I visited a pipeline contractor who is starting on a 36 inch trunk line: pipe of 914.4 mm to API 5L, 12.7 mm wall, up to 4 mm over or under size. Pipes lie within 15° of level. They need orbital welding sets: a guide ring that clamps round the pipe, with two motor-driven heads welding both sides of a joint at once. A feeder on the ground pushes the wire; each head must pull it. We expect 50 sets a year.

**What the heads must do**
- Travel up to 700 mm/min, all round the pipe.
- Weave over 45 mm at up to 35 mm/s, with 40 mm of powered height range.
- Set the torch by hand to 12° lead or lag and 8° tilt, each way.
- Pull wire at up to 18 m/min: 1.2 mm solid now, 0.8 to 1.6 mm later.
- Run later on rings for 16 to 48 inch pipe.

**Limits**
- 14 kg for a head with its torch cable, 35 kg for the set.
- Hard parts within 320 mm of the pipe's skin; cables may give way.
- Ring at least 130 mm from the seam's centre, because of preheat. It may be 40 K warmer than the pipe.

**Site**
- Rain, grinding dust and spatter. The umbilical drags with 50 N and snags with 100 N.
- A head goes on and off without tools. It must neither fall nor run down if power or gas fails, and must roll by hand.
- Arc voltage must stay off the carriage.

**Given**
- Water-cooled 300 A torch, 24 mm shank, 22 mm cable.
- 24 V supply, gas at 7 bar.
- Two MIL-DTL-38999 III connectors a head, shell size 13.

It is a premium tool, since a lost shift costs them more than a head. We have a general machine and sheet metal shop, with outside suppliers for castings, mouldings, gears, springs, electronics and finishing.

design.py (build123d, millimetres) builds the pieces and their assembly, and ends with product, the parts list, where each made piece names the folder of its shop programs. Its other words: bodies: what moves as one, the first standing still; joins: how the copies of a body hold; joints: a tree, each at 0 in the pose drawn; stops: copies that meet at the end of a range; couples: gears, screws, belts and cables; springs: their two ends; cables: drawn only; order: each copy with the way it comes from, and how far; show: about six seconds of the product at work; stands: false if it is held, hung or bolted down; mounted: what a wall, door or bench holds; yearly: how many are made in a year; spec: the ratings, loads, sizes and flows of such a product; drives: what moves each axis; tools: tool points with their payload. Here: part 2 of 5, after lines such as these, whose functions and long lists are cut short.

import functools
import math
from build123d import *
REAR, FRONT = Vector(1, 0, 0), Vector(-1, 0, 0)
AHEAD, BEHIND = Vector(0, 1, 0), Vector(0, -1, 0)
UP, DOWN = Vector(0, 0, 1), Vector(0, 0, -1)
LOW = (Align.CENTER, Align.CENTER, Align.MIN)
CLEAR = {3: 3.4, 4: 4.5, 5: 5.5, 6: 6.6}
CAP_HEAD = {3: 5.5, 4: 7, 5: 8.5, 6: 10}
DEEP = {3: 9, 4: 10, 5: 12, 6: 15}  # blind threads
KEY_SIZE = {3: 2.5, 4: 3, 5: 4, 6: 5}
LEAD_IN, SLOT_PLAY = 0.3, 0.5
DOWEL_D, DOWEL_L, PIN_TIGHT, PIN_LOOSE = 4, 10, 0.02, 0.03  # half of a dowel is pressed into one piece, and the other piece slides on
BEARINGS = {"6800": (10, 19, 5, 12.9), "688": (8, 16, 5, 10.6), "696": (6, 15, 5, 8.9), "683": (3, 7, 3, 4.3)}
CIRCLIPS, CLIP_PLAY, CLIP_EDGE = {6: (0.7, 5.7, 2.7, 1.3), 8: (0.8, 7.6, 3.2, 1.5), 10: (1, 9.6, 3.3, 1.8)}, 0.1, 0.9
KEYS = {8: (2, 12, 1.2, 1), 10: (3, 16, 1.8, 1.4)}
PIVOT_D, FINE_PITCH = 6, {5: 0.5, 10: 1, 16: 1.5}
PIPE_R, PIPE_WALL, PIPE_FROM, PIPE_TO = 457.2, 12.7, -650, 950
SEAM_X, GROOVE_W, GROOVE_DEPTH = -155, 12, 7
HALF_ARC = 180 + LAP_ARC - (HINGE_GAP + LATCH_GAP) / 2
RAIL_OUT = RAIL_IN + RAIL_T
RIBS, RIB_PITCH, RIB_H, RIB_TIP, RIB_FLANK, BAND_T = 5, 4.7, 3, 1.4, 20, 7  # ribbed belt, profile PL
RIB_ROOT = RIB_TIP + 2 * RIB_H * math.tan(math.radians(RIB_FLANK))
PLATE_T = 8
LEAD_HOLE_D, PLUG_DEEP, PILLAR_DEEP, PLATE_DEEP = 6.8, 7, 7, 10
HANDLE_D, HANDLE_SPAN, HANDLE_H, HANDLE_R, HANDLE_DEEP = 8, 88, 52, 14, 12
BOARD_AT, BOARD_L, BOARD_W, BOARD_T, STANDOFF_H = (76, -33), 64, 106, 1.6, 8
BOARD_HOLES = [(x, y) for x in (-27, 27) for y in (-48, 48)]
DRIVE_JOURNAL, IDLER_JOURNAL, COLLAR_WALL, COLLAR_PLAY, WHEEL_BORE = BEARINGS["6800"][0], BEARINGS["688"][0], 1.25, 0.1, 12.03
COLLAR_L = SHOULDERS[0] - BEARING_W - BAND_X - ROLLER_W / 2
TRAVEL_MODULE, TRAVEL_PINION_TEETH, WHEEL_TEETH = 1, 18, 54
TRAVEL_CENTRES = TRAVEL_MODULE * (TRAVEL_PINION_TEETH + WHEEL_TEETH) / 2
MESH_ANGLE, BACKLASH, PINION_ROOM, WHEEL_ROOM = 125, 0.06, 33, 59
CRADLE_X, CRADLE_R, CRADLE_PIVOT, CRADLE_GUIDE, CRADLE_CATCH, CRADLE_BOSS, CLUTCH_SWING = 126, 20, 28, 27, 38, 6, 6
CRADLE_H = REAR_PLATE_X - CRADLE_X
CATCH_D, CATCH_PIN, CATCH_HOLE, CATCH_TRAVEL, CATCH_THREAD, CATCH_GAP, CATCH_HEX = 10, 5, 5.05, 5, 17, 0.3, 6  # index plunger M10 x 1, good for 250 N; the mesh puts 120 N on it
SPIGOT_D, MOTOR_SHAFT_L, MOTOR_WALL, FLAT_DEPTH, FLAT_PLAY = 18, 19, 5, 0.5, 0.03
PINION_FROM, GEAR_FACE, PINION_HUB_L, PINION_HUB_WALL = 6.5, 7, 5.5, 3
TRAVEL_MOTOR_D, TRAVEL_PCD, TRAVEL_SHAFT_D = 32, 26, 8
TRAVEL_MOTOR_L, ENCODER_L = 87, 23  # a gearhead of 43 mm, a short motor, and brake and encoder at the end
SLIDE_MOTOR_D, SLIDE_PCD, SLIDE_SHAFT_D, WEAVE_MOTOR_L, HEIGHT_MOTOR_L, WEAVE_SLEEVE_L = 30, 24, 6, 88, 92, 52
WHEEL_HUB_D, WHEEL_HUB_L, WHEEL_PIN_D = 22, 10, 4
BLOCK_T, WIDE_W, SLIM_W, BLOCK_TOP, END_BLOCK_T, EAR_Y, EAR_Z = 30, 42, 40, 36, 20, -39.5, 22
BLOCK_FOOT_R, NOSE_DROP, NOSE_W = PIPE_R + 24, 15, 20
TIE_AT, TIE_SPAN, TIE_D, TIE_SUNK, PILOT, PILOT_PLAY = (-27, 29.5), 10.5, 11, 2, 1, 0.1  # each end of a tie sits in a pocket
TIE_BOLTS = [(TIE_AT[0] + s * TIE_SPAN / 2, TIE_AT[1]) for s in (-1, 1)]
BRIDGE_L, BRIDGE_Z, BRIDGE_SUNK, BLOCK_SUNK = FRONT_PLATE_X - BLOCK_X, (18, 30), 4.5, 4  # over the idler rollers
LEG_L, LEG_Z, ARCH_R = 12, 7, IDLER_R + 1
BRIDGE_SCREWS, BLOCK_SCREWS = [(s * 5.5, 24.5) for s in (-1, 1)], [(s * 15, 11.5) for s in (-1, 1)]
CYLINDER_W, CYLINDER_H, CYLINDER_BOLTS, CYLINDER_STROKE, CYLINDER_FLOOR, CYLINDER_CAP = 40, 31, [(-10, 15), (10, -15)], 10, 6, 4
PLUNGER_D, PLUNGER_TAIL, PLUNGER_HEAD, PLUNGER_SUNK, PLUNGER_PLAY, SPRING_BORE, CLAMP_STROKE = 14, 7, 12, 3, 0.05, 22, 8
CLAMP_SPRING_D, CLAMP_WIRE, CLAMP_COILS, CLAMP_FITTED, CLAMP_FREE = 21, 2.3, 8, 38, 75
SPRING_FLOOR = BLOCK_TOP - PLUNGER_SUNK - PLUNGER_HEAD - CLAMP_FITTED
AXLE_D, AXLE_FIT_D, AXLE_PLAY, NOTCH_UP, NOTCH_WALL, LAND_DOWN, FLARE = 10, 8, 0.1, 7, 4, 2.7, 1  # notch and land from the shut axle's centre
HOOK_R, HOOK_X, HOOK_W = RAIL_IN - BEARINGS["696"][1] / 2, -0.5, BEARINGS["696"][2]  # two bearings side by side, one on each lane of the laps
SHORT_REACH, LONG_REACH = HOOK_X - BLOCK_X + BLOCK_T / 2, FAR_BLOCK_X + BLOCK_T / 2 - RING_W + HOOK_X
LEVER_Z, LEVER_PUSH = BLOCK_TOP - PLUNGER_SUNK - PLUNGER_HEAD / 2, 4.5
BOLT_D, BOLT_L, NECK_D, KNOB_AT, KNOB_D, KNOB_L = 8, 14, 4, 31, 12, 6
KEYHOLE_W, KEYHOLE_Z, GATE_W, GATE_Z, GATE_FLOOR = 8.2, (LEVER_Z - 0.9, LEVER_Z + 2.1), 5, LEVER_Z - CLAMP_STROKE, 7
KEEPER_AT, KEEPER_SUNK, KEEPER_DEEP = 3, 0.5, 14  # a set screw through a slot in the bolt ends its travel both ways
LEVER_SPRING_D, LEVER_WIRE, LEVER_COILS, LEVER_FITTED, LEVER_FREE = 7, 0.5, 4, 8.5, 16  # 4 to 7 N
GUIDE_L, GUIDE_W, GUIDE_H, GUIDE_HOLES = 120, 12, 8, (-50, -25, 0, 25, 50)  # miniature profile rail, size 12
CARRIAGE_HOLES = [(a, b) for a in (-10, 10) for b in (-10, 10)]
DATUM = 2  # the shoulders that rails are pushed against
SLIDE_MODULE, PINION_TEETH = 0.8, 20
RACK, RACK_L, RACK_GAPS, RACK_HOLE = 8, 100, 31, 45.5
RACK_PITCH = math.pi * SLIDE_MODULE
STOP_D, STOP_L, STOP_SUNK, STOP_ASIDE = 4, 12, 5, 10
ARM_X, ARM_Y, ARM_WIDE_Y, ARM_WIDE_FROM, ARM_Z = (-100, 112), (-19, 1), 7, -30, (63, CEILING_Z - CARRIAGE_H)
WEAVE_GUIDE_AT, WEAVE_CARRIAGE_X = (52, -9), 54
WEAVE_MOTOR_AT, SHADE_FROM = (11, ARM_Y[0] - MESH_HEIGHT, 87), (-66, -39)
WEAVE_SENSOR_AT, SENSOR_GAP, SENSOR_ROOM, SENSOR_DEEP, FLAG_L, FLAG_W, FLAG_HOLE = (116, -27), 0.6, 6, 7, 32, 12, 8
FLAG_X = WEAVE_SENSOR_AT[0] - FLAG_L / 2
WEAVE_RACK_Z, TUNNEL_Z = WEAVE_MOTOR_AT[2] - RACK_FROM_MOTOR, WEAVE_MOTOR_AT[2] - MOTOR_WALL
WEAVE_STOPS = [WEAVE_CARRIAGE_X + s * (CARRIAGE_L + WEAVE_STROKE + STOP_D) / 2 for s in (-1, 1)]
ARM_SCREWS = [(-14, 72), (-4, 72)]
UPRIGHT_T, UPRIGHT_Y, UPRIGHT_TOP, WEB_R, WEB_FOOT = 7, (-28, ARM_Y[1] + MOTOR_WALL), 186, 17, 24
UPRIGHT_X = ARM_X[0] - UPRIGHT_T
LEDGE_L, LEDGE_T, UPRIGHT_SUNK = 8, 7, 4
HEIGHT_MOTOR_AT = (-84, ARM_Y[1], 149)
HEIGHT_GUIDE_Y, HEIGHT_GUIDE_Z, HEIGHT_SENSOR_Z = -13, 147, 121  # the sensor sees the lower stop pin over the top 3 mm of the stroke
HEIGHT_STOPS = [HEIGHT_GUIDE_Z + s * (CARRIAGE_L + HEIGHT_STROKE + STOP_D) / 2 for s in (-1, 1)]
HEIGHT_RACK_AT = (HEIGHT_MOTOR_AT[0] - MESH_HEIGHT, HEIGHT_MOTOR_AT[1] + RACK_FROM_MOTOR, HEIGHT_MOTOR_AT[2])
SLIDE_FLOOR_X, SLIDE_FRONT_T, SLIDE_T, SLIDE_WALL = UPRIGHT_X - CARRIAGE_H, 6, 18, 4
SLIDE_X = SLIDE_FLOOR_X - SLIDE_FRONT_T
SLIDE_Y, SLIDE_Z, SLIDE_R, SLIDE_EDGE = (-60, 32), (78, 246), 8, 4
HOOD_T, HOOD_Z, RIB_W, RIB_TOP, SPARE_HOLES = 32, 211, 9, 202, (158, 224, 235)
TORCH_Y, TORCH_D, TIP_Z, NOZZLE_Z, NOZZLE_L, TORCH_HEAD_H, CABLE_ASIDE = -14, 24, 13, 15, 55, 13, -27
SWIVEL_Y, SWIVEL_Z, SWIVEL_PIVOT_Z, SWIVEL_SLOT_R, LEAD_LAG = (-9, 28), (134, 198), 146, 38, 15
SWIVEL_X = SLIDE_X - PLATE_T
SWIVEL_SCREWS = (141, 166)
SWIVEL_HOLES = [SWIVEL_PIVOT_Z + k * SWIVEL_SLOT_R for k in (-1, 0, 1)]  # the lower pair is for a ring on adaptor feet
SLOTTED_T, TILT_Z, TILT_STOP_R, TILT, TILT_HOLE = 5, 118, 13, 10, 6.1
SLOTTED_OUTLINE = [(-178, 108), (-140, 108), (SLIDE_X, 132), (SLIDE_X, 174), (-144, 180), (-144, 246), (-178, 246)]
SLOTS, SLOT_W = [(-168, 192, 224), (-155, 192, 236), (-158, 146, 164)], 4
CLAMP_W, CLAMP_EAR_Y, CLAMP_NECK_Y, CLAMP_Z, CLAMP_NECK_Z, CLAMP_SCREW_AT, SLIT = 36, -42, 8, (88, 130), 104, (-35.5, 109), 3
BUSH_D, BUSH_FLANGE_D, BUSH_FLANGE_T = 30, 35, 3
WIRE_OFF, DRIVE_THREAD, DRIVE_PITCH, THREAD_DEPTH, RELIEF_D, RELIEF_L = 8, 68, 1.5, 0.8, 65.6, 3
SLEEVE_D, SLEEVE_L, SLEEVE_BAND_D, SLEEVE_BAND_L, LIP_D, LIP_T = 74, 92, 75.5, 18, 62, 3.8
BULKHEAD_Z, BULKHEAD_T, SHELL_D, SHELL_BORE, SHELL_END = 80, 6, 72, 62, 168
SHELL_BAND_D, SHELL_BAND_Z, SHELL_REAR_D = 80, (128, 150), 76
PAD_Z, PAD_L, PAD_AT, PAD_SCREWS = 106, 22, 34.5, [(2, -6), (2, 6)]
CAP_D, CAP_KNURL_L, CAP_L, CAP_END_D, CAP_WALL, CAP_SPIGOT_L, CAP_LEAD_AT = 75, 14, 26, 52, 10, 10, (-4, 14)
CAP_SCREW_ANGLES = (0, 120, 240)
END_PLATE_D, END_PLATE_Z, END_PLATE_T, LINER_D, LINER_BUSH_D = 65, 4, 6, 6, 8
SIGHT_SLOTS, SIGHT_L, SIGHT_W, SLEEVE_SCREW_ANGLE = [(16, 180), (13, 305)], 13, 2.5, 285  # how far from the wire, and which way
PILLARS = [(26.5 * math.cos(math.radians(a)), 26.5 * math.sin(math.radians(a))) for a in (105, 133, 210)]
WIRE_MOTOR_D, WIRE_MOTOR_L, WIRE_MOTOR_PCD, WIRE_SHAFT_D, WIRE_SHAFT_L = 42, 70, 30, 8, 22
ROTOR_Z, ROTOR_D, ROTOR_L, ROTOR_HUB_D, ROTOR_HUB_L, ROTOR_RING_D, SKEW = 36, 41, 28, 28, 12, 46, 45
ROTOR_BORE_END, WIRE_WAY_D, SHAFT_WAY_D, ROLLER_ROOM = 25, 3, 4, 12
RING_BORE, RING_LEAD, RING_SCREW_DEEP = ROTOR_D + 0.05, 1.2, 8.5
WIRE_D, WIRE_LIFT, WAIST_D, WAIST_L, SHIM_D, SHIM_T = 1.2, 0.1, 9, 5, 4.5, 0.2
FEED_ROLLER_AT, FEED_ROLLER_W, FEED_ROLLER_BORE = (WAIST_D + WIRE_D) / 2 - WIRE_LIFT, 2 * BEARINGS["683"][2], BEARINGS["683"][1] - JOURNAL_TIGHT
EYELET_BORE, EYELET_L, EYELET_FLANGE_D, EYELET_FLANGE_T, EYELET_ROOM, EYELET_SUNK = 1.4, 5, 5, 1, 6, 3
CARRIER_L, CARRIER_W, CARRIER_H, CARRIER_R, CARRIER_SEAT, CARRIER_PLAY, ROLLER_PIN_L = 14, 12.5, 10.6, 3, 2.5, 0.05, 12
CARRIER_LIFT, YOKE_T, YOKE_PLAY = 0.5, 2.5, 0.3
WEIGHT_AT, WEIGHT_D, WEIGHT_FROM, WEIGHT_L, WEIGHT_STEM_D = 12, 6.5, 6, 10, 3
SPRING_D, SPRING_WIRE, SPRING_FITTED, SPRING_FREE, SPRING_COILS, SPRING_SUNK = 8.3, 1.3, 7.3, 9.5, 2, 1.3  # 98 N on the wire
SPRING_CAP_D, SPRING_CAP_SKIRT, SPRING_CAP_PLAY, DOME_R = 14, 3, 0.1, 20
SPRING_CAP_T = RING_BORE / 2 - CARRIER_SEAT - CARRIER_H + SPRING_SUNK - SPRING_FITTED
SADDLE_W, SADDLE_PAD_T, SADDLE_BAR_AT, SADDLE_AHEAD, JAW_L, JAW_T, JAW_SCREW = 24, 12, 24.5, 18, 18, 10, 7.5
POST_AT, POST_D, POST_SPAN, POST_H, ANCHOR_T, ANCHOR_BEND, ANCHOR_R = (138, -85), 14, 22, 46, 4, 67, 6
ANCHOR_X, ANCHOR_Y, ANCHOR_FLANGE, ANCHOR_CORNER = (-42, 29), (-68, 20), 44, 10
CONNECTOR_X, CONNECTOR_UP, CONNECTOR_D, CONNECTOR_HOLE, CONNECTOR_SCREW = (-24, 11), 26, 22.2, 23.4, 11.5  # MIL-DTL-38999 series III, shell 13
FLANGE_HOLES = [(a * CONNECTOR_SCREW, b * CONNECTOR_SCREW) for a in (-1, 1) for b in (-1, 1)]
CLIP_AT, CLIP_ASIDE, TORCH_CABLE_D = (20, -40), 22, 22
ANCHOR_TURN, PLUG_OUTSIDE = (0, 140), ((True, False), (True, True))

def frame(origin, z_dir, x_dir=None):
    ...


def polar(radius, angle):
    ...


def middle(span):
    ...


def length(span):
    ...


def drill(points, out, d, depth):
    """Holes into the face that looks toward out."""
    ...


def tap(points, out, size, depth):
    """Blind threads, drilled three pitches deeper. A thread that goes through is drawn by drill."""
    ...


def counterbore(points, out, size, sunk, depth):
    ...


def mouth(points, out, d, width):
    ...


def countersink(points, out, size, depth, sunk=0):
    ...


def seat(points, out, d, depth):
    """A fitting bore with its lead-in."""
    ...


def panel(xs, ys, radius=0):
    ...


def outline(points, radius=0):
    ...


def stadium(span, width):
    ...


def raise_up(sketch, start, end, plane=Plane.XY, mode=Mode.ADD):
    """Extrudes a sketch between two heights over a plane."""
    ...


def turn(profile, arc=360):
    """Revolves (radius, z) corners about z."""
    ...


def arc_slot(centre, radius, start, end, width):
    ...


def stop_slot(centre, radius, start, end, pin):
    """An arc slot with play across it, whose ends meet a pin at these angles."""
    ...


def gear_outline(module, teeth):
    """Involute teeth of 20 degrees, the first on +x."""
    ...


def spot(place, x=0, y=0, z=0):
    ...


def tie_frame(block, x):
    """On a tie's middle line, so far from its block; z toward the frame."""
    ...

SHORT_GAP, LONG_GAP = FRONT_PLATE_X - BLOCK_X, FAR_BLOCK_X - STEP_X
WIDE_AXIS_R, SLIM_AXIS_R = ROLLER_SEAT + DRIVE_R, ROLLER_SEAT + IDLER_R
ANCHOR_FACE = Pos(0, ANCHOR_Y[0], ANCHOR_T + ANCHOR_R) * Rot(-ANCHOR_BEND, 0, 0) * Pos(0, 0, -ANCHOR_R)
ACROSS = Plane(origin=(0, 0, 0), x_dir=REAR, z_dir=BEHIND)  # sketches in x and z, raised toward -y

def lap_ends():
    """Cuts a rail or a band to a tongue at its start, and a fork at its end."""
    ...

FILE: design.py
def spacer(outside, bore, long):
    with BuildPart() as tube:
        Cylinder(outside / 2, long, align=LOW)
        chamfer(tube.edges().filter_by(GeomType.CIRCLE), LEAD_IN)
        seat([(0, 0, long)], UP, bore, long)
        mouth([(0, 0, 0)], DOWN, bore, LEAD_IN)
    return tube.part


def make_shaft_sleeve():
    """Between a roller and the inner ring of its bearing."""
    return spacer(DRIVE_JOURNAL + 2 * COLLAR_WALL, DRIVE_JOURNAL + COLLAR_PLAY, COLLAR_L)


def make_idler_sleeve():
    return spacer(IDLER_JOURNAL + 2 * COLLAR_WALL, IDLER_JOURNAL + COLLAR_PLAY, COLLAR_L)


def twin_spacer(span, width, long):
    """For two M5 bolts, which lie along x."""
    with BuildPart() as post:
        raise_up(stadium(span, width), 0, long)
        drill([(s * span / 2, 0, long) for s in (-1, 1)], UP, CLEAR[5], long)
    return post.part


def make_short_tie():
    return twin_spacer(TIE_SPAN, TIE_D, SHORT_GAP + 2 * PILOT)


def make_long_tie():
    return twin_spacer(TIE_SPAN, TIE_D, LONG_GAP + 2 * PILOT)


def make_anchor_post():
    return twin_spacer(POST_SPAN, POST_D, POST_H)


def make_bridge():
    """In its block's frame. It is screwed to the housing, and the block to its two legs, which straddle the roller."""
    width = (-SLIM_W / 2, SLIM_W / 2)
    with BuildPart() as bridge:
        raise_up(panel(width, (LEG_Z, BRIDGE_Z[1]), 3), 0, LEG_L, Plane.YZ)
        raise_up(panel(width, BRIDGE_Z, 3), LEG_L, BRIDGE_L, Plane.YZ)
        drill([(0, 0, 0)], FRONT, 2 * ARCH_R, LEG_L)
        counterbore([(0, *at) for at in BRIDGE_SCREWS], FRONT, 4, BRIDGE_SUNK, BRIDGE_L)
        drill([(0, *at) for at in BLOCK_SCREWS], FRONT, 4, LEG_L)
    return bridge.part


def gear(module, teeth, hub_d, hub_l, bore):
    """A spur gear with its hub on z = 0 and its first tooth on +x."""
    Cylinder(hub_d / 2, hub_l, align=LOW)
    raise_up(gear_outline(module, teeth), hub_l, hub_l + GEAR_FACE)
    drill([(0, 0, hub_l + GEAR_FACE)], UP, bore, hub_l + GEAR_FACE)


def make_drive_wheel():
    with BuildPart() as wheel:
        gear(TRAVEL_MODULE, WHEEL_TEETH, WHEEL_HUB_D, WHEEL_HUB_L, WHEEL_BORE)
        mouth([(0, 0, 0)], DOWN, WHEEL_BORE, LEAD_IN)
        drill([(WHEEL_HUB_D, 0, WHEEL_HUB_L / 2)], REAR, WHEEL_PIN_D - PIN_TIGHT, 2 * WHEEL_HUB_D)
    return wheel.part


def pinion(module, teeth, shaft):
    """The flat in its bore carries the torque, and a set screw keeps it on."""
    r, hub, long = shaft / 2, shaft / 2 + PINION_HUB_WALL, PINION_HUB_L + GEAR_FACE
    with BuildPart() as body:
        gear(module, teeth, 2 * hub, PINION_HUB_L, shaft)
        raise_up(panel((r - FLAT_DEPTH + FLAT_PLAY, r), (-r, r)), 0, long)
        mouth([(0, 0, long)], UP, shaft - 2 * FLAT_DEPTH, FLAT_DEPTH + LEAD_IN)
        drill([(hub, 0, PINION_HUB_L / 2)], REAR, 3, hub)
    return body.part


def make_travel_pinion():
    return pinion(TRAVEL_MODULE, TRAVEL_PINION_TEETH, TRAVEL_SHAFT_D)


def make_motor_cradle():
    """The clutch: it swings the motor's pinion out of the wheel. An index pin locks it in mesh or out, and its walls keep fingers from the teeth."""
    pivot, side, swing = (0, -CRADLE_PIVOT), CRADLE_R - 1, (90 - CLUTCH_SWING, 90)
    holes = [Vector(*pivot, CRADLE_H) + Vector(*polar(CRADLE_PIVOT + CRADLE_CATCH, angle)) for angle in swing]
    with BuildPart() as cradle:
        with BuildSketch():
            Polygon((-CRADLE_BOSS, -CRADLE_PIVOT), (CRADLE_BOSS, -CRADLE_PIVOT), (side, -8), (side, 8),
                    (holes[0].X + CRADLE_BOSS, holes[0].Y), (-CRADLE_BOSS, CRADLE_CATCH), (-side, 8), (-side, -8), align=None)
        extrude(amount=CRADLE_H)
        drill([(0, 0, CRADLE_H)], UP, PINION_ROOM, CRADLE_H - MOTOR_WALL)
        drill([(TRAVEL_CENTRES, 0, CRADLE_H)], UP, WHEEL_ROOM, CRADLE_H - MOTOR_WALL)
        with Locations(pivot):
            Cylinder(CRADLE_BOSS, CRADLE_H, align=LOW)
        raise_up(arc_slot(pivot, CRADLE_PIVOT + CRADLE_CATCH, *swing, 2 * CRADLE_BOSS), 0, CRADLE_H)
        raise_up(stop_slot(pivot, CRADLE_PIVOT + CRADLE_GUIDE, *swing, PIVOT_D), 0, CRADLE_H, mode=Mode.SUBTRACT)
        seat(holes, UP, CATCH_HOLE, CATCH_TRAVEL + 1)
        drill([(*pivot, 0)], DOWN, PIVOT_D, CRADLE_H)
        seat([(0, 0, 0)], DOWN, SPIGOT_D + 0.1, MOTOR_WALL)
        drill([(0, s * TRAVEL_PCD / 2, 0) for s in (-1, 1)], DOWN, CLEAR[3], MOTOR_WALL)
    return cradle.part


# ---------------------------------------------------------------- clamps

def nose_cuts(axis_r):
    """Plans and heights of the quarter that a hook swings through, of the relief for its bearings and of its notch; and the line along the tip of the flare's chamfer."""
    centre, half, axle = -BLOCK_T / 2, AXLE_D / 2 + AXLE_PLAY, HOOK_R - axis_r
    cuts = {"quarter": (panel((centre - half, BLOCK_T), (-half, WIDE_W), half), axle - LAND_DOWN),
            "relief": (panel((centre + half, BLOCK_T), (half + NOTCH_WALL, WIDE_W), half), axle),
            "notch": (panel((centre - half, BLOCK_T), (-half, half), half - AXLE_PLAY), axle + NOTCH_UP)}
    return cuts, [Vector(x, half - 1, axle - LAND_DOWN + FLARE + 1) for x in (1, centre + 1.5)]


def slot_between(start, end, width):
    with BuildSketch(mode=Mode.PRIVATE) as sketch:
        SlotCenterPoint((Vector(start) + Vector(end)) / 2, end, width)
    return sketch.sketch


def keyhole():
    """In x and z."""
    return slot_between(*[(-BLOCK_T / 2, z) for z in KEYHOLE_Z], KEYHOLE_W)


def gate_runs():
    """The ends of the gate's two runs in the block's side, in x and z, and of its run in the outer face, in y and z."""
    corner = (-BLOCK_T / 2, GATE_Z)
    return [((-BLOCK_T / 2, LEVER_Z), corner), (corner, (-BLOCK_T, GATE_Z))], ((0, GATE_Z), (GATE_FLOOR + GATE_W, GATE_Z))


def drift_hole(axis_r):
    """In line with the hook's axle, to drive it out; a screw shuts it."""
    return -BLOCK_T, 0, HOOK_R - axis_r


def clamp_block(side, axis_r):
    """The cheeks of its nose stop the hook under the rail and aside; a flare leads the rising axle into the notch that keeps it square."""
    axle, centre, nose = HOOK_R - axis_r, -BLOCK_T / 2, BLOCK_FOOT_R - axis_r - NOSE_DROP
    cuts, (start, end) = nose_cuts(axis_r)
    raise_up(side, -BLOCK_T, 0, Plane.YZ)
    for plan, height in cuts.values():
        raise_up(plan, nose, height, mode=Mode.SUBTRACT)
    raise_up(outline([(end.Y, end.Z), (end.Y, axle - LAND_DOWN), (end.Y + FLARE + 1, axle - LAND_DOWN)]), end.X, start.X, Plane.YZ, Mode.SUBTRACT)
    mouth([(end.X, end.Y, axle - LAND_DOWN)], DOWN, 2, FLARE)
    seat([(centre, 0, BLOCK_TOP)], UP, SPRING_BORE, BLOCK_TOP - SPRING_FLOOR)
    drill([(centre, 0, SPRING_FLOOR)], UP, PLUNGER_D, SPRING_FLOOR - nose)
    tap([(centre + x, y, BLOCK_TOP) for x, y in CYLINDER_BOLTS], UP, 3, 7)
    drill([drift_hole(axis_r)], FRONT, 5, BLOCK_T / 2)
    in_side, in_face = gate_runs()
    for cut in (keyhole(), *[slot_between(*run, GATE_W) for run in in_side]):
        raise_up(cut, -WIDE_W, -GATE_FLOOR, ACROSS, Mode.SUBTRACT)
    raise_up(slot_between(*in_face, GATE_W), -BLOCK_T, centre - GATE_FLOOR, Plane.YZ, Mode.SUBTRACT)


def make_wide_block():
    half, shoulder, nose = WIDE_W / 2, BLOCK_FOOT_R - WIDE_AXIS_R + 24, BLOCK_FOOT_R - WIDE_AXIS_R - NOSE_DROP
    side = outline([(half, BLOCK_TOP), (EAR_Y, BLOCK_TOP), (EAR_Y, EAR_Z), (-half, EAR_Z - 10), (-half, shoulder), (-NOSE_W / 2, nose), (NOSE_W / 2, nose), (half, shoulder)])
    with BuildSketch(mode=Mode.PRIVATE) as rounded:
        add(side)
        fillet(rounded.vertices().filter_by_position(Axis.Y, EAR_Z - 11, EAR_Z - 9), 6)
        fillet(rounded.vertices().filter_by_position(Axis.Y, EAR_Z, BLOCK_TOP), 2)
    with BuildPart() as block:
        clamp_block(rounded.sketch, WIDE_AXIS_R)
        raise_up(stadium(TIE_SPAN, TIE_D + PILOT_PLAY), -PILOT, 0, Plane(tie_frame(Pos(), 0)), Mode.SUBTRACT)
        counterbore([(-BLOCK_T, *at) for at in TIE_BOLTS], FRONT, 5, TIE_SUNK, BLOCK_T)
    return block.part


def make_slim_block():
    half, foot = SLIM_W / 2, BLOCK_FOOT_R - SLIM_AXIS_R
    side = outline([(half, BLOCK_TOP), (-half, BLOCK_TOP), (-half, foot), (-NOSE_W / 2, foot - NOSE_DROP), (NOSE_W / 2, foot - NOSE_DROP), (half, foot)])
    with BuildPart() as block:
        clamp_block(side, SLIM_AXIS_R)
        counterbore([(-BLOCK_T, *at) for at in BLOCK_SCREWS], FRONT, 4, BLOCK_SUNK, BLOCK_T)
    return block.part


def make_end_block():
    """It guards the idler roller, and leads the head onto the ring."""
    with BuildPart() as block:
        raise_up(panel((-SLIM_W / 2, SLIM_W / 2), (BLOCK_FOOT_R - SLIM_AXIS_R, BRIDGE_Z[1]), 3), -END_BLOCK_T, 0, Plane.YZ)
        counterbore([(-END_BLOCK_T, *at) for at in BLOCK_SCREWS], FRONT, 4, BLOCK_SUNK, END_BLOCK_T)
    return block.part


def plunger_top(axis_r):
    return BLOCK_TOP - PLUNGER_SUNK + axis_r - HOOK_R


def plunger(axis_r):
    """z from the hook's axle. The spring pushes its head up from below, and the cylinder's rod only pushes it down."""
    r, head, top = (PLUNGER_D - PLUNGER_PLAY) / 2, (SPRING_BORE - PLUNGER_PLAY) / 2, plunger_top(axis_r)
    with BuildPart() as rod:
        turn([(0, -PLUNGER_TAIL), (r - 0.5, -PLUNGER_TAIL), (r, 0.5 - PLUNGER_TAIL), (r, top - PLUNGER_HEAD), (head, top - PLUNGER_HEAD),
              (head, top - 0.5), (head - 0.5, top), (0, top)])
        with Locations((0, 0, -PLUNGER_TAIL)):
            Cone(2, 0, 2, align=LOW, mode=Mode.SUBTRACT)  # its centre hole
        drill([(PLUNGER_D, 0, 0)], REAR, AXLE_FIT_D, 2 * PLUNGER_D)
        drill([(0, head, top - PLUNGER_HEAD / 2)], AHEAD, BOLT_D, head + LEVER_FITTED)
        tap([(0, KEEPER_AT, top)], UP, 3, KEEPER_DEEP)
    return rod.part


def make_long_plunger():
    return plunger(WIDE_AXIS_R)


def make_short_plunger():
    return plunger(SLIM_AXIS_R)


def make_clamp_spring():
    return ring(CLAMP_SPRING_D, CLAMP_SPRING_D - 2 * CLAMP_WIRE, CLAMP_FITTED)


def make_hook_lever():
    """z from the plunger's axis, x along the plunger."""
    bolt, neck, knob, end = (BOLT_D - PLUNGER_PLAY) / 2, NECK_D / 2, KNOB_D / 2, KNOB_AT + KNOB_L
    short = (CLEAR[3] - 3) / 2 - 0.02  # the slot's ends meet the screw
    with BuildPart() as lever:
        turn([(0, 0), (bolt - LEAD_IN, 0), (bolt, LEAD_IN), (bolt, BOLT_L), (neck, BOLT_L), (neck, KNOB_AT), (knob, KNOB_AT), (knob, end - 1), (knob - 1, end), (0, end)])
        raise_up(slot_between((0, KEEPER_AT + short), (0, KEEPER_AT + LEVER_PUSH - short), CLEAR[3]), -BOLT_D, BOLT_D, Plane.YZ, Mode.SUBTRACT)
    return lever.part


def make_lever_spring():
    return ring(LEVER_SPRING_D, LEVER_SPRING_D - 2 * LEVER_WIRE, LEVER_FITTED)


def hook_groove(reach):
    return reach + 2 * HOOK_W, reach + 2 * HOOK_W + CIRCLIPS[BEARINGS["696"][0]][0] + CLIP_PLAY


def hook_axle(reach):
    """z from the plunger's axis; one end is pressed into the plunger, and a circlip keeps the bearings on the other."""
    fit, (bore, _, _, land), (inner, outer) = AXLE_FIT_D / 2 + 0.014, BEARINGS["696"], hook_groove(reach)
    end, pin, groove, tip = 1 - PLUNGER_D / 2, bore / 2 - 0.005, CIRCLIPS[bore][1] / 2, outer + CLIP_EDGE
    with BuildPart() as axle:
        turn([(0, end), (fit - 0.4, end), (fit, end + 0.4), (fit, PLUNGER_D / 2), (AXLE_D / 2, PLUNGER_D / 2), (AXLE_D / 2, reach - 1), (land / 2 - 0.2, reach),
              (pin, reach), (pin, inner), (groove, inner), (groove, outer), (pin, outer), (pin, tip - LEAD_IN), (pin - LEAD_IN, tip), (0, tip)])
    return axle.part


def make_short_axle():
    return hook_axle(SHORT_REACH)


def make_long_axle():
    return hook_axle(LONG_REACH)


# ---------------------------------------------------------------- weave and height slides

def make_slide_pinion():
    return pinion(SLIDE_MODULE, PINION_TEETH, SLIDE_SHAFT_D)


def make_rack():
    """Along x, its back on z = 0, a gap in the middle."""
    slope, depth = math.tan(math.radians(20)), 2.25 * SLIDE_MODULE
    top = (RACK_PITCH / 2 + BACKLASH) / 2 + SLIDE_MODULE * slope
    with BuildPart() as rack:
        Box(RACK_L, RACK, RACK, align=LOW)
        with BuildSketch(Plane.XZ):
            with GridLocations(RACK_PITCH, 1, RACK_GAPS, 1):
                Polygon((-top, RACK), (depth * slope - top, RACK - depth), (top - depth * slope, RACK - depth), (top, RACK), align=None)
        extrude(amount=RACK, both=True, mode=Mode.SUBTRACT)
        drill([(s * RACK_HOLE, 0, RACK) for s in (-1, 1)], UP, CLEAR[3], RACK)
    return rack.part


def make_home_flag():
    """Along x, its back on z = 0; it lies on the rack's ledge."""
    with BuildPart() as flag:
        Box(FLAG_L, RACK, FLAG_W, align=LOW)
        drill([(s * FLAG_HOLE, 0, FLAG_W) for s in (-1, 1)], UP, CLEAR[3], FLAG_W)
    return flag.part


def arm_side_holes():
    """For the rack and the flag."""
    return [(x + s * half, ARM_Y[0], WEAVE_RACK_Z) for x, half in ((WEAVE_MOTOR_AT[0], RACK_HOLE), (FLAG_X, FLAG_HOLE)) for s in (-1, 1)]

def make_cross_arm():
    (guide_x, guide_y), (front, rear), shade = WEAVE_GUIDE_AT, ARM_X, ARM_Y[0] - RACK
    with BuildPart() as arm:
        raise_up(outline([(front, ARM_Y[0]), (rear, ARM_Y[0]), (rear, ARM_WIDE_Y), (ARM_WIDE_FROM + 20, ARM_WIDE_Y), (ARM_WIDE_FROM, ARM_Y[1]), (front, ARM_Y[1])]), *ARM_Z)
        raise_up(panel((guide_x - GUIDE_L / 2, rear), (guide_y + GUIDE_W / 2, ARM_WIDE_Y)), ARM_Z[1], ARM_Z[1] + DATUM)
        # The rack lies on a ledge, which keeps the spatter from below off its teeth
        raise_up(outline([(SHADE_FROM[0], ARM_Y[0]), (SHADE_FROM[1], shade), (rear, shade), (rear, ARM_Y[0])]), ARM_Z[0], WEAVE_RACK_Z - RACK / 2)
        tap([(guide_x + x, guide_y, ARM_Z[1]) for x in GUIDE_HOLES], UP, 3, 6)
        drill([(x, guide_y + STOP_ASIDE, ARM_Z[1] + DATUM) for x in WEAVE_STOPS], UP, STOP_D - PIN_TIGHT, length(ARM_Z) + DATUM)
        tap(arm_side_holes(), BEHIND, 3, DEEP[3])
        tap([(front, y, z) for y, z in ARM_SCREWS], FRONT, 4, DEEP[4])
    return arm.part


def make_upright():
    (x, y, z), ledge, foot = HEIGHT_MOTOR_AT, ARM_Z[0], middle(ARM_Z)
    with BuildPart() as upright:
        raise_up(panel((UPRIGHT_X, ARM_X[0]), (ledge, UPRIGHT_TOP)), -UPRIGHT_Y[1], -UPRIGHT_Y[0], ACROSS)
        raise_up(panel((UPRIGHT_X, ARM_X[0] + LEDGE_L), (ledge - LEDGE_T, ledge)), -UPRIGHT_Y[1], -UPRIGHT_Y[0], ACROSS)
        with BuildSketch(ACROSS.offset(-y)) as web:  # it carries the motor; it and the ledge set the upright square on the arm
            Polygon((ARM_X[0], foot), (ARM_X[0] + WEB_FOOT, foot), (x + WEB_R, z - WEB_R), (x + WEB_R, z + WEB_R), (ARM_X[0], z + WEB_R), align=None)
            fillet(web.vertices().group_by(Axis.X)[-1], 12)
        extrude(amount=-MOTOR_WALL)
        seat([(x, y, z)], BEHIND, SPIGOT_D + 0.1, MOTOR_WALL)
        drill([(x, y, z + s * SLIDE_PCD / 2) for s in (-1, 1)], BEHIND, CLEAR[3], MOTOR_WALL)
        counterbore([(ARM_X[0], HEIGHT_GUIDE_Y + a, HEIGHT_GUIDE_Z + b) for a, b in CARRIAGE_HOLES], REAR, 3, UPRIGHT_SUNK, UPRIGHT_T)
        counterbore([(UPRIGHT_X, a, b) for a, b in ARM_SCREWS], FRONT, 4, UPRIGHT_SUNK, UPRIGHT_T)
        drill([(UPRIGHT_X, HEIGHT_GUIDE_Y - STOP_ASIDE, HEIGHT_SENSOR_Z)], FRONT, 5, UPRIGHT_T)
    return upright.part


def make_slide_body():
    (rack_x, rack_y, rack_z), sensor_y = HEIGHT_RACK_AT, HEIGHT_GUIDE_Y - STOP_ASIDE
    inner_y, inner_z = (SLIDE_Y[0] + SLIDE_WALL, SLIDE_Y[1] - SLIDE_WALL), (SLIDE_Z[0] + SLIDE_WALL, SLIDE_Z[1] - SLIDE_WALL)
    with BuildPart() as body:
        raise_up(panel(SLIDE_Y, SLIDE_Z, SLIDE_R), SLIDE_X, SLIDE_X + HOOD_T, Plane.YZ)
        fillet(body.edges().group_by(Axis.X)[0], SLIDE_EDGE)
        raise_up(panel(SLIDE_Y, (SLIDE_Z[0], HOOD_Z)), SLIDE_X + SLIDE_T, SLIDE_X + HOOD_T, Plane.YZ, Mode.SUBTRACT)
        raise_up(panel((rack_y - RIB_W / 2, rack_y + RIB_W / 2), (SLIDE_Z[0], RIB_TOP)), SLIDE_X + SLIDE_T, rack_x, Plane.YZ)
        for x, edge in ((SLIDE_FLOOR_X + DATUM, rack_y - RIB_W / 2), (SLIDE_FLOOR_X, HEIGHT_GUIDE_Y + GUIDE_W / 2)):  # the rib's foot is the rail's datum
            with BuildSketch(Plane.YZ.offset(x)) as room:
                add(panel(inner_y, inner_z))
                add(panel((edge, rack_y + RIB_W / 2), (SLIDE_Z[0], RIB_TOP)), mode=Mode.SUBTRACT)
                fillet(room.vertices().filter_by(lambda v: min(abs(v.Y - z) for z in inner_z) < 0.01), 4.5)
            extrude(room.sketch, amount=HOOD_T, mode=Mode.SUBTRACT)
        raise_up(panel((sensor_y - 5, sensor_y + 5), (SLIDE_Z[0], inner_z[0])), SLIDE_FLOOR_X, SLIDE_X + HOOD_T, Plane.YZ, Mode.SUBTRACT)  # it passes the sensor
        drill([(SLIDE_FLOOR_X, HEIGHT_GUIDE_Y, z) for z in [HEIGHT_GUIDE_Z + at for at in GUIDE_HOLES] + list(SPARE_HOLES)], REAR, 3, SLIDE_FRONT_T)
        drill([(SLIDE_FLOOR_X, sensor_y, z) for z in HEIGHT_STOPS], REAR, STOP_D - PIN_TIGHT, SLIDE_FRONT_T)
        tap([(rack_x, rack_y, rack_z + s * RACK_HOLE) for s in (-1, 1)], REAR, 3, DEEP[3])
        tap([(SLIDE_X, rack_y, z) for z in SWIVEL_HOLES], FRONT, 5, DEEP[5])
    return body.part


# ---------------------------------------------------------------- torch brackets

def make_swivel_plate():
    pivot = (HEIGHT_RACK_AT[1], SWIVEL_PIVOT_Z)
    with BuildPart() as plate:
        raise_up(panel(SWIVEL_Y, SWIVEL_Z, 2), SWIVEL_X, SLIDE_X, Plane.YZ)
        raise_up(stop_slot(pivot, SWIVEL_SLOT_R, 90 - LEAD_LAG, 90 + LEAD_LAG, 5), SWIVEL_X, SLIDE_X, Plane.YZ, Mode.SUBTRACT)
        drill([(SWIVEL_X, *pivot)], FRONT, PIVOT_D, PLATE_T)
        tap([(SWIVEL_X + PLATE_T / 2, SWIVEL_Y[1], z) for z in SWIVEL_SCREWS], AHEAD, 4, DEEP[4])
    return plate.part


def make_slotted_plate():
    """Sketched in x and z; its inner face is y = 0."""
    with BuildPart() as plate:
        raise_up(outline(SLOTTED_OUTLINE, 3), -SLOTTED_T, 0, ACROSS)
        with BuildSketch(ACROSS):
            for x, low, high in SLOTS:
                with Locations((x, (low + high) / 2)):
                    SlotCenterToCenter(high - low, SLOT_W, rotation=90)
        extrude(amount=-SLOTTED_T, mode=Mode.SUBTRACT)
        raise_up(stop_slot((SEAM_X, TILT_Z), TILT_STOP_R, 180 - TILT, 180 + TILT, STOP_D), -SLOTTED_T, 0, ACROSS, Mode.SUBTRACT)
        drill([(SEAM_X, 0, TILT_Z)], BEHIND, TILT_HOLE, SLOTTED_T)
        drill([(SWIVEL_X + PLATE_T / 2, 0, z) for z in SWIVEL_SCREWS], BEHIND, CLEAR[4], SLOTTED_T)
    return plate.part


def make_torch_clamp():
    """x = 0 on the torch's axis."""
    half = (-CLAMP_W / 2, CLAMP_W / 2)
    with BuildPart() as clamp:
        raise_up(panel(half, (CLAMP_EAR_Y, SWIVEL_Y[1]), 2), *CLAMP_Z)
        raise_up(panel(half, (CLAMP_NECK_Y, SWIVEL_Y[1])), CLAMP_Z[0], CLAMP_NECK_Z, mode=Mode.SUBTRACT)
        seat([(0, TORCH_Y, CLAMP_Z[1])], UP, BUSH_D, length(CLAMP_Z))
        raise_up(panel((-SLIT / 2, SLIT / 2), (CLAMP_EAR_Y, TORCH_Y)), *CLAMP_Z, mode=Mode.SUBTRACT)
        drill([(half[0], *CLAMP_SCREW_AT)], FRONT, CLEAR[5], CLAMP_W / 2)
        drill([(half[1], *CLAMP_SCREW_AT)], REAR, 5, CLAMP_W / 2)
        tap([(0, SWIVEL_Y[1], TILT_Z)], AHEAD, 6, 13)
        drill([(-TILT_STOP_R, SWIVEL_Y[1], TILT_Z)], AHEAD, STOP_D - PIN_TIGHT, STOP_L - SLOTTED_T + 2)
    return clamp.part


def make_insulating_bush():
    """It keeps the welding current out of the carriage."""
    bore, outside, long = TORCH_D / 2, BUSH_D / 2 - 0.015, length(CLAMP_Z)
    with BuildPart() as bush:
        turn([(bore, -long), (outside - 0.5, -long), (outside, 0.5 - long), (outside, 0), (BUSH_FLANGE_D / 2, 0),
              (BUSH_FLANGE_D / 2, BUSH_FLANGE_T), (bore + 0.5, BUSH_FLANGE_T), (bore, BUSH_FLANGE_T - 0.5)])
        raise_up(panel((0, BUSH_FLANGE_D), (-SLIT / 2, SLIT / 2)), -long, BUSH_FLANGE_T, mode=Mode.SUBTRACT)
    return bush.part


# ---------------------------------------------------------------- wire drive

def make_drive_shell():
    thread, band, rear = DRIVE_THREAD / 2, SHELL_BAND_D / 2, SHELL_REAR_D / 2
    floor = BULKHEAD_Z + BULKHEAD_T
    with BuildPart() as shell:
        turn([(0, BULKHEAD_Z), (thread - 1, BULKHEAD_Z), (thread, BULKHEAD_Z + 1), (thread, SLEEVE_L - RELIEF_L), (RELIEF_D / 2, SLEEVE_L - RELIEF_L),
              (RELIEF_D / 2, SLEEVE_L), (SHELL_D / 2, SLEEVE_L), (SHELL_D / 2, SHELL_BAND_Z[0] - 2), (band, SHELL_BAND_Z[0] + 2),
              (band, SHELL_BAND_Z[1] - 2), (rear, SHELL_BAND_Z[1]), (rear, SHELL_END), (SHELL_BORE / 2 + 0.5, SHELL_END),
              (SHELL_BORE / 2, SHELL_END - 0.5), (SHELL_BORE / 2, floor), (0, floor)])
        for side in (-1, 1):  # a pad on each side, for either handle
            with Locations((0, side * (PAD_AT + 5), PAD_Z)):
                Box(SHELL_D, 10, PAD_L, mode=Mode.SUBTRACT)
            drill([(x, side * PAD_AT, PAD_Z + z) for z, x in PAD_SCREWS], AHEAD * side, 4, 8)
        drill([(WIRE_OFF, 0, BULKHEAD_Z)], DOWN, SPIGOT_D + 0.1, BULKHEAD_T)
        drill([(WIRE_OFF, s * WIRE_MOTOR_PCD / 2, BULKHEAD_Z) for s in (-1, 1)], DOWN, CLEAR[4], BULKHEAD_T)
        drill([(x, y, BULKHEAD_Z) for x, y in PILLARS], DOWN, 4, BULKHEAD_T)
        for angle in CAP_SCREW_ANGLES:
            drill([(*polar(rear, angle), SHELL_END - CAP_SPIGOT_L / 2)], Vector(*polar(1, angle)), 4, 10)
    return shell.part


def make_drive_sleeve():
    """Knurled all over; it screws onto the shell, its lip frames the end plate, and a small screw locks it there."""
    r, band, core, thread = SLEEVE_D / 2, SLEEVE_BAND_D / 2, DRIVE_THREAD / 2 - THREAD_DEPTH, DRIVE_THREAD / 2
    with BuildPart() as sleeve:
        turn([(LIP_D / 2, 0), (band - 2, 0), (band, 2), (band, SLEEVE_BAND_L), (r, SLEEVE_BAND_L + 1), (r, SLEEVE_L - 1), (r - 1, SLEEVE_L),
              (thread, SLEEVE_L), (thread, BULKHEAD_Z - 2), (core, BULKHEAD_Z - 2), (core, LIP_T), (LIP_D / 2, LIP_T)])
        drill([(*polar(band, SLEEVE_SCREW_ANGLE), END_PLATE_Z + END_PLATE_T / 2)], Vector(*polar(1, SLEEVE_SCREW_ANGLE)), 3, 2 * LIP_T)
    return sleeve.part


def make_drive_cap():
    """z from the shell's end."""
    spigot, room = SHELL_BORE / 2 - 0.025, SHELL_BORE / 2 - 4
    with BuildPart() as cap:
        turn([(room, -CAP_SPIGOT_L), (spigot - 0.5, -CAP_SPIGOT_L), (spigot, 0.5 - CAP_SPIGOT_L), (spigot, 0), (CAP_D / 2 - 1, 0), (CAP_D / 2, 1),
              (CAP_D / 2, CAP_KNURL_L), (CAP_END_D / 2, CAP_L), (0, CAP_L), (0, CAP_L - CAP_WALL), (room - 3, CAP_L - CAP_WALL), (room, CAP_L - CAP_WALL - 3)])
        drill([(WIRE_OFF, 0, CAP_L)], UP, 10, CAP_WALL)
        drill([(*CAP_LEAD_AT, CAP_L)], UP, LEAD_HOLE_D, CAP_WALL)
    return cap.part


def make_end_plate():
    with BuildPart() as plate:
        Cylinder(END_PLATE_D / 2, END_PLATE_T, align=LOW)
        drill([(WIRE_OFF, 0, 0)], DOWN, LINER_BUSH_D, END_PLATE_T)
        counterbore([(x, y, 0) for x, y in PILLARS], DOWN, 4, 4, END_PLATE_T)
        with BuildSketch():  # sight slots on the feed rollers
            with Locations(*[Pos(WIRE_OFF, 0) * Rot(0, 0, angle) * Pos(away, 0) for away, angle in SIGHT_SLOTS]):
                SlotOverall(SIGHT_L, SIGHT_W)
        extrude(amount=END_PLATE_T, mode=Mode.SUBTRACT)
    return plate.part


def carrier_frame(side):
    """A feed roller's carrier in the rotor: z outward, y along its pin."""
    return Pos(0, 0, ROTOR_L / 2) * Rot(0, 0, 90 - 90 * side) * frame((CARRIER_SEAT, 0, 0), REAR, AHEAD) * Rot(0, 0, SKEW)


def yoke_outline(play):
    """The top of a carrier, which reaches out to its two weights."""
    u, v = CARRIER_L / 2 - CARRIER_R, CARRIER_W / 2 - CARRIER_R
    with BuildSketch(mode=Mode.PRIVATE) as sketch:
        Polygon((WEIGHT_AT, 0), (u, v), (-u, v), (-WEIGHT_AT, 0), (-u, -v), (u, -v), align=None)
        offset(amount=CARRIER_R + play)
    return sketch.sketch


def make_feed_rotor():
    """Of laminate: the wire is at arc voltage, and must not reach the motor and the carriage."""
    r, end = ROTOR_D / 2, ROTOR_L + ROTOR_HUB_L
    with BuildPart() as rotor:
        turn([(WIRE_WAY_D / 2, 0), (r - 0.5, 0), (r, 0.5), (r, ROTOR_L), (ROTOR_HUB_D / 2, ROTOR_L), (ROTOR_HUB_D / 2, end),
              (WIRE_SHAFT_D / 2, end), (WIRE_SHAFT_D / 2, ROTOR_BORE_END), (WIRE_WAY_D / 2, ROTOR_BORE_END)])
        for side in (-1, 1):
            carrier = Plane(carrier_frame(side))
            raise_up(panel((-CARRIER_L / 2, CARRIER_L / 2), (-CARRIER_W / 2, CARRIER_W / 2), CARRIER_R), 0, r, carrier, Mode.SUBTRACT)
            raise_up(yoke_outline(YOKE_PLAY), CARRIER_H - YOKE_T - YOKE_PLAY, r, carrier, Mode.SUBTRACT)
            drill([spot(carrier.location, z=r)], carrier.z_dir, SPRING_CAP_D, r - CARRIER_H + YOKE_T + YOKE_PLAY)
            far_side = [spot(carrier.location, s * WEIGHT_AT, 0, -CARRIER_SEAT - r) for s in (-1, 1)]
            drill(far_side, -carrier.z_dir, CLEAR[WEIGHT_STEM_D], ROTOR_D)
            drill(far_side, -carrier.z_dir, WEIGHT_D + 0.5, r - WEIGHT_FROM + CARRIER_LIFT)
        drill([(r, 0, ROTOR_L / 2)], REAR, ROLLER_ROOM, ROTOR_D)
        drill([(0, 0, 0)], DOWN, EYELET_ROOM, EYELET_SUNK)
        drill([(ROTOR_HUB_D / 2, 0, ROTOR_L + ROTOR_HUB_L / 2)], REAR, 4, ROTOR_HUB_D / 2)
        for out in (AHEAD, BEHIND):
            tap([out * r + UP * ROTOR_L / 2], out, 3, RING_SCREW_DEEP)
    return rotor.part


def make_rotor_ring():
    """Its lead-in and the domes of the caps draw the springs down as it is pushed on."""
    r, bore = ROTOR_RING_D / 2, RING_BORE / 2
    with BuildPart() as band:
        turn([(bore, RING_LEAD), (bore + RING_LEAD, 0), (r - LEAD_IN, 0), (r, LEAD_IN),
              (r, ROTOR_L - LEAD_IN), (r - LEAD_IN, ROTOR_L), (bore + RING_LEAD, ROTOR_L), (bore, ROTOR_L - RING_LEAD)])
        for out in (AHEAD, BEHIND):
            countersink([out * r + UP * ROTOR_L / 2], out, 3, 2 * MOTOR_WALL)
    return band.part


def make_spring_cap():
    """z from the spring's end."""
    with BuildPart() as cap:
        stack((SPRING_CAP_D - SPRING_CAP_PLAY, -SPRING_CAP_SKIRT, SPRING_CAP_T + 1))
        with Locations((0, 0, SPRING_CAP_T - DOME_R)):
            Sphere(DOME_R, mode=Mode.INTERSECT)
        drill([(0, 0, -SPRING_CAP_SKIRT)], DOWN, SPRING_D + 0.2, SPRING_CAP_SKIRT)
    return cap.part


def waist():
    """(radius, z) along the hollow that the skewed wire lies in: the hyperbola that its axis sweeps, less its radius."""
    points, lean = [], math.tan(math.radians(SKEW))
    for k in range(-6, 7):
        z = WAIST_L * k / 12
        r = math.hypot((WAIST_D + WIRE_D) / 2, z * lean)
        inward, along = polar(WIRE_D / 2, math.degrees(math.atan(z * lean**2 / r)))
        points.append((r - inward, z + along))
    return points


def make_feed_roller():
    """Origin in its middle."""
    bore, half, hollow = FEED_ROLLER_BORE / 2, FEED_ROLLER_W / 2, waist()
    rim = hollow[0][0] - LEAD_IN
    with BuildPart() as wheel:
        with BuildSketch(Plane.XZ):
            with BuildLine():
                Spline(*hollow)
                Polyline(hollow[-1], (rim, half), (bore + LEAD_IN, half), (bore, half - LEAD_IN), (bore, LEAD_IN - half), (bore + LEAD_IN, -half), (rim, -half), hollow[0])
            make_face()
        revolve(axis=Axis.Z)
    return wheel.part


def make_roller_carrier():
    half_l, half_w, bore = CARRIER_L / 2 - CARRIER_PLAY, CARRIER_W / 2 - CARRIER_PLAY, BEARINGS["683"][0]
    fork, cheek = CARRIER_H - YOKE_T, (FEED_ROLLER_W + CARRIER_PLAY) / 2 + SHIM_T
    with BuildPart() as carrier:
        raise_up(panel((-half_l, half_l), (-half_w, half_w), CARRIER_R - CARRIER_PLAY), 0, fork)
        raise_up(panel((-CARRIER_L, CARRIER_L), (-cheek, cheek)), 0, fork, mode=Mode.SUBTRACT)
        raise_up(yoke_outline(-CARRIER_PLAY), fork, CARRIER_H)
        drill([(0, 0, CARRIER_H)], UP, SPRING_D + 0.2, SPRING_SUNK)
        drill([(s * WEIGHT_AT, 0, CARRIER_H) for s in (-1, 1)], UP, WEIGHT_STEM_D - PIN_TIGHT, YOKE_T)
        drill([(0, CARRIER_W, FEED_ROLLER_AT - CARRIER_SEAT)], AHEAD, bore - PIN_TIGHT, 2 * CARRIER_W)
    return carrier.part


def make_balance_weight():
    """z from under its head; the stem is pressed into the yoke."""
    r, stem, tip = WEIGHT_D / 2, WEIGHT_STEM_D / 2, WEIGHT_FROM + CARRIER_SEAT + CARRIER_H
    with BuildPart() as weight:
        turn([(0, -WEIGHT_L), (r, -WEIGHT_L), (r, 0), (stem, 0), (stem, tip - LEAD_IN), (stem - LEAD_IN, tip), (0, tip)])
    return weight.part


def make_feed_spring():
    return ring(SPRING_D, SPRING_D - 2 * SPRING_WIRE, SPRING_FITTED)


def make_saddle():
    """Origin in the middle of the shell's pad, x along the pipe, z toward the handle."""
    half = (-SADDLE_W / 2, SADDLE_W / 2)
    jaw = (-SADDLE_AHEAD - JAW_L / 2, -SADDLE_AHEAD + JAW_L / 2)
    with BuildPart() as saddle:
        raise_up(panel((-PAD_L / 2 + 0.5, PAD_L / 2 - 0.5), half), 0, SADDLE_PAD_T)
        raise_up(panel(jaw, half), 4, SADDLE_BAR_AT - 0.5)
        drill([(jaw[0], 0, SADDLE_BAR_AT)], FRONT, HANDLE_D, JAW_L)
        drill([(x, y, SADDLE_PAD_T) for x, y in PAD_SCREWS], UP, CLEAR[4], SADDLE_PAD_T)
        tap([(-SADDLE_AHEAD, s * JAW_SCREW, SADDLE_BAR_AT - 0.5) for s in (-1, 1)], UP, 4, DEEP[4])
    return saddle.part


def make_saddle_jaw():
    """Origin on the handle's axis."""
    with BuildPart() as jaw:
        raise_up(panel((-JAW_L / 2, JAW_L / 2), (-SADDLE_W / 2, SADDLE_W / 2)), 0.5, 0.5 + JAW_T)
        drill([(-JAW_L / 2, 0, 0)], FRONT, HANDLE_D, JAW_L)
        drill([(0, s * JAW_SCREW, 0.5 + JAW_T) for s in (-1, 1)], UP, CLEAR[4], JAW_T)
    return jaw.part


# ---------------------------------------------------------------- anchor and board

def connector_screws(x):
    return [(x + a, b - CONNECTOR_UP) for a, b in FLANGE_HOLES]


def anchor_holes():
    """A pair for each way that the bracket is turned."""
    return [polar(s * POST_SPAN / 2, 90 - turned) for turned in ANCHOR_TURN for s in (-1, 1)]


def make_anchor_bracket():
    with BuildPart() as bracket:
        raise_up(panel(ANCHOR_X, ANCHOR_Y), 0, ANCHOR_T)
        fillet(bracket.edges().filter_by(Axis.Z).group_by(Axis.Y)[-1], ANCHOR_CORNER)
        revolve(bracket.faces().sort_by(Axis.Y)[0], Axis((0, ANCHOR_Y[0], ANCHOR_T + ANCHOR_R), FRONT), ANCHOR_BEND)
        raise_up(panel(ANCHOR_X, (-ANCHOR_FLANGE, 0)), -ANCHOR_T, 0, Plane(ANCHOR_FACE))
        out = Plane(ANCHOR_FACE).z_dir
        drill([spot(ANCHOR_FACE, x, -CONNECTOR_UP) for x in CONNECTOR_X], out, CONNECTOR_HOLE, ANCHOR_T)
        drill([spot(ANCHOR_FACE, *at) for x in CONNECTOR_X for at in connector_screws(x)], out, 3, ANCHOR_T)
        drill([(x, y, ANCHOR_T) for x, y in anchor_holes()], UP, CLEAR[5], ANCHOR_T)
        drill([(*CLIP_AT, ANCHOR_T)], UP, CLEAR[6], ANCHOR_T)
    return bracket.part


def make_junction_board():
    with BuildPart() as board:
        Box(BOARD_L, BOARD_W, BOARD_T, align=LOW)
        drill([(x, y, BOARD_T) for x, y in BOARD_HOLES], UP, 3.2, BOARD_T)
    return board.part


# ---------------------------------------------------------------- bought parts

def stack(*steps):
    """Round steps (diameter, from, to) along z."""
    for d, start, end in steps:
        with Locations((0, 0, min(start, end))):
            Cylinder(d / 2, abs(end - start), align=LOW)


def hexagon(flats, start, end, mode=Mode.ADD):
    with BuildSketch(mode=Mode.PRIVATE) as sketch:
        RegularPolygon(flats / 2, 6, major_radius=False)
    raise_up(sketch.sketch, start, end, mode=mode)


def shank(size, long):
    return [(0, -long), (size / 2 - 0.12 * size, -long), (size / 2, 0.12 * size - long)]


@functools.cache
def cap_screw(size, long):
    r = CAP_HEAD[size] / 2
    with BuildPart() as screw:
        turn([*shank(size, long), (size / 2, 0), (r, 0), (r, 0.9 * size), (r - 0.1 * size, size), (0, size)])
        hexagon(KEY_SIZE[size], 0.45 * size, size, Mode.SUBTRACT)
    return screw.part


@functools.cache
def button_screw(size, long):
    r, h = 0.95 * size, 0.55 * size
    with BuildPart() as screw:
        turn([*shank(size, long), (size / 2, 0), (r, 0), (r, 0.15 * h), (0.8 * r, 0.65 * h), (0.45 * r, h), (0, h)])
        hexagon(KEY_SIZE[size] - 0.5, 0.3 * h, h, Mode.SUBTRACT)
    return screw.part


@functools.cache
def flat_screw(size, long):
    with BuildPart() as screw:
        turn([*shank(size, long), (size / 2, -0.62 * size), (1.12 * size, 0), (0, 0)])
        hexagon(KEY_SIZE[size] - 0.5, -0.45 * size, 0, Mode.SUBTRACT)
    return screw.part


@functools.cache
def set_screw(size, long):
    with BuildPart() as screw:
        turn([*shank(size, long), (size / 2, 0), (0, 0)])
        hexagon(size / 2, -0.4 * long, 0, Mode.SUBTRACT)
    return screw.part


def threaded_rod(size, long):
    with BuildPart() as rod:
        turn([*shank(size, long), (size / 2, -0.12 * size), (0.38 * size, 0), (0, 0)])
    return rod.part


def shoulder_screw(long):
    with BuildPart() as screw:
        stack((5, -7.5, 0), (PIVOT_D - 0.03, 0, long + 0.1), (10, long + 0.1, long + 4.6))
        hexagon(3, long + 2.2, long + 4.6, Mode.SUBTRACT)
    return screw.part


def nut(size, flats, high):
    with BuildPart() as body:
        hexagon(flats, 0, high)
        drill([(0, 0, high)], UP, size, high)
    return body.part


def lock_nut(size, flats, high, collar):
    with BuildPart() as body:
        hexagon(flats, 0, high)
        stack((flats - 1, high, high + collar))
        drill([(0, 0, high + collar)], UP, size, high + collar)
    return body.part


def ring(outside, bore, high):
    with BuildPart() as body:
        stack((outside, 0, high))
        drill([(0, 0, high)], UP, bore, high)
    return body.part


def dowel(d, long):
    with BuildPart() as pin:
        stack((d, 0, long))
        chamfer(pin.edges().filter_by(GeomType.CIRCLE), 0.1 * d)
    return pin.part


def parallel_key(shaft):
    width, long, _, _ = KEYS[shaft]
    with BuildPart() as key:
        raise_up(stadium(long - width, width), 0, width)
    return key.part


def circlip(shaft):
    thick, groove, lug, back = CIRCLIPS[shaft]
    floor, hanging = groove / 2, (Align.CENTER, Align.MAX)
    with BuildPart() as clip:
        with BuildSketch():
            with Locations((0, 0.2 * back)):
                Circle(floor + 0.8 * back)
            Rectangle(2 * lug, floor + lug, align=hanging)
            Circle(floor + lug, mode=Mode.INTERSECT)
            Circle(floor, mode=Mode.SUBTRACT)
            Rectangle(back, floor + lug, align=hanging, mode=Mode.SUBTRACT)
            with Locations(*[(s * (lug + back / 2) / 2, -floor - 0.4 * lug) for s in (-1, 1)]):
                Circle(lug / 6, mode=Mode.SUBTRACT)
        extrude(amount=thick)
    return clip.part


def inner_ring(name):
    bore, _, width, land = BEARINGS[name]
    with BuildPart() as body:
        stack((land, 0, width))
        drill([(0, 0, width)], UP, bore, width)
        chamfer(body.edges().filter_by(GeomType.CIRCLE).group_by(SortBy.RADIUS)[0], 0.2)
    return body.part


def outer_ring(name):
    _, outside, width, land = BEARINGS[name]
    rim = outside / 2 - (outside - land) / 4
    with BuildPart() as body:
        turn([(land / 2 + 0.05, 0.3), (rim, 0.3), (rim, 0), (outside / 2, 0), (outside / 2, width), (rim, width), (rim, width - 0.3), (land / 2 + 0.05, width - 0.3)])
    return body.part


def standoff(size, flats, high):
    with BuildPart() as post:
        hexagon(flats, 0, high)
        stack((size, -6, 0))
        drill([(0, 0, high)], UP, size, 2 * size)
    return post.part


def make_pipe():
    """The work: two lengths, bevelled, with the root pass laid."""
    inside = PIPE_R - PIPE_WALL
    with BuildPart() as pipe:
        turn([(inside, PIPE_FROM), (PIPE_R, PIPE_FROM), (PIPE_R, SEAM_X - GROOVE_W / 2), (PIPE_R - GROOVE_DEPTH, SEAM_X - 2),
              (PIPE_R - GROOVE_DEPTH, SEAM_X + 2), (PIPE_R, SEAM_X + GROOVE_W / 2), (PIPE_R, PIPE_TO), (inside, PIPE_TO)])
    return pipe.part


def make_band():
    """z from its outer edge."""
    tip, wide = RAIL_OUT + BAND_T, RIBS * RIB_PITCH
    ribs = []
    for k in range(RIBS):
        z = (k + 0.5) * RIB_PITCH
        ribs += [(tip - RIB_H, z - RIB_ROOT / 2), (tip, z - RIB_TIP / 2), (tip, z + RIB_TIP / 2), (tip - RIB_H, z + RIB_ROOT / 2)]
    with BuildPart() as band:
        turn([(RAIL_OUT, 0), (tip - RIB_H, 0), *ribs, (tip - RIB_H, wide), (RAIL_OUT, wide)], HALF_ARC)
        lap_ends()
    return band.part


def seams(d, *places):
    """Fine grooves round a case."""
    for z in places:
        revolve(Plane.XZ * panel((d / 2 - 0.4, d / 2 + 1), (z - 0.3, z + 0.3)), Axis.Z, mode=Mode.SUBTRACT)


def flutes(d, start, end, count):
    with Locations((0, 0, start)):
        with PolarLocations(d / 2, count):
            Box(1.6, 2, end - start, align=LOW, mode=Mode.SUBTRACT)


def motor_face(pcd, size, shaft):
    stack((SPIGOT_D, 0, 2))
    drill([(0, s * pcd / 2, 0) for s in (-1, 1)], UP, size, 6)
    drill([(0, 0, 2)], UP, shaft + 0.1, 10)


def make_travel_motor():
    with BuildPart() as motor:
        stack((TRAVEL_MOTOR_D, 0, ENCODER_L - TRAVEL_MOTOR_L), (25, ENCODER_L - TRAVEL_MOTOR_L, -TRAVEL_MOTOR_L))
        fillet(motor.edges().group_by(Axis.Z)[0], 2)
        seams(25, 12 - TRAVEL_MOTOR_L)
        motor_face(TRAVEL_PCD, 3, TRAVEL_SHAFT_D)
    return motor.part


def make_motor_sleeve():
    long, bore = TRAVEL_MOTOR_L - ENCODER_L, TRAVEL_MOTOR_D / 2 - 0.4  # stretched on
    with BuildPart() as sleeve:
        turn([(bore, 0), (CRADLE_R - 1, 0), (CRADLE_R, -3), (CRADLE_R, 14 - long), (CRADLE_R - 1.5, 10 - long),
              (CRADLE_R - 1.5, 4 - long), (bore + 1.5, -long), (bore, -long)])
    return sleeve.part


def make_weave_sleeve():
    return ring(SLIDE_MOTOR_D + 3, SLIDE_MOTOR_D - 0.7, WEAVE_SLEEVE_L)


def slide_motor(long):
    with BuildPart() as motor:
        stack((SLIDE_MOTOR_D, 0, -28), (SLIDE_MOTOR_D - 3, -28, -34), (SLIDE_MOTOR_D - 1, -34, 14 - long), (SLIDE_MOTOR_D, 14 - long, -long))
        chamfer(motor.edges().group_by(Axis.Z)[0], 1)
        seams(SLIDE_MOTOR_D, -8, 4 - long)
        seams(SLIDE_MOTOR_D - 1, 30 - long)
        end_screws = [(s * 7, -s * 7, -long) for s in (-1, 1)]
        drill(end_screws, DOWN, 6, 1.5)
        with Locations(*end_screws):
            Cylinder(2.2, 1.5, align=LOW)
        drill(end_screws, DOWN, 2, 1)
        motor_face(SLIDE_PCD, 3, SLIDE_SHAFT_D)
    return motor.part
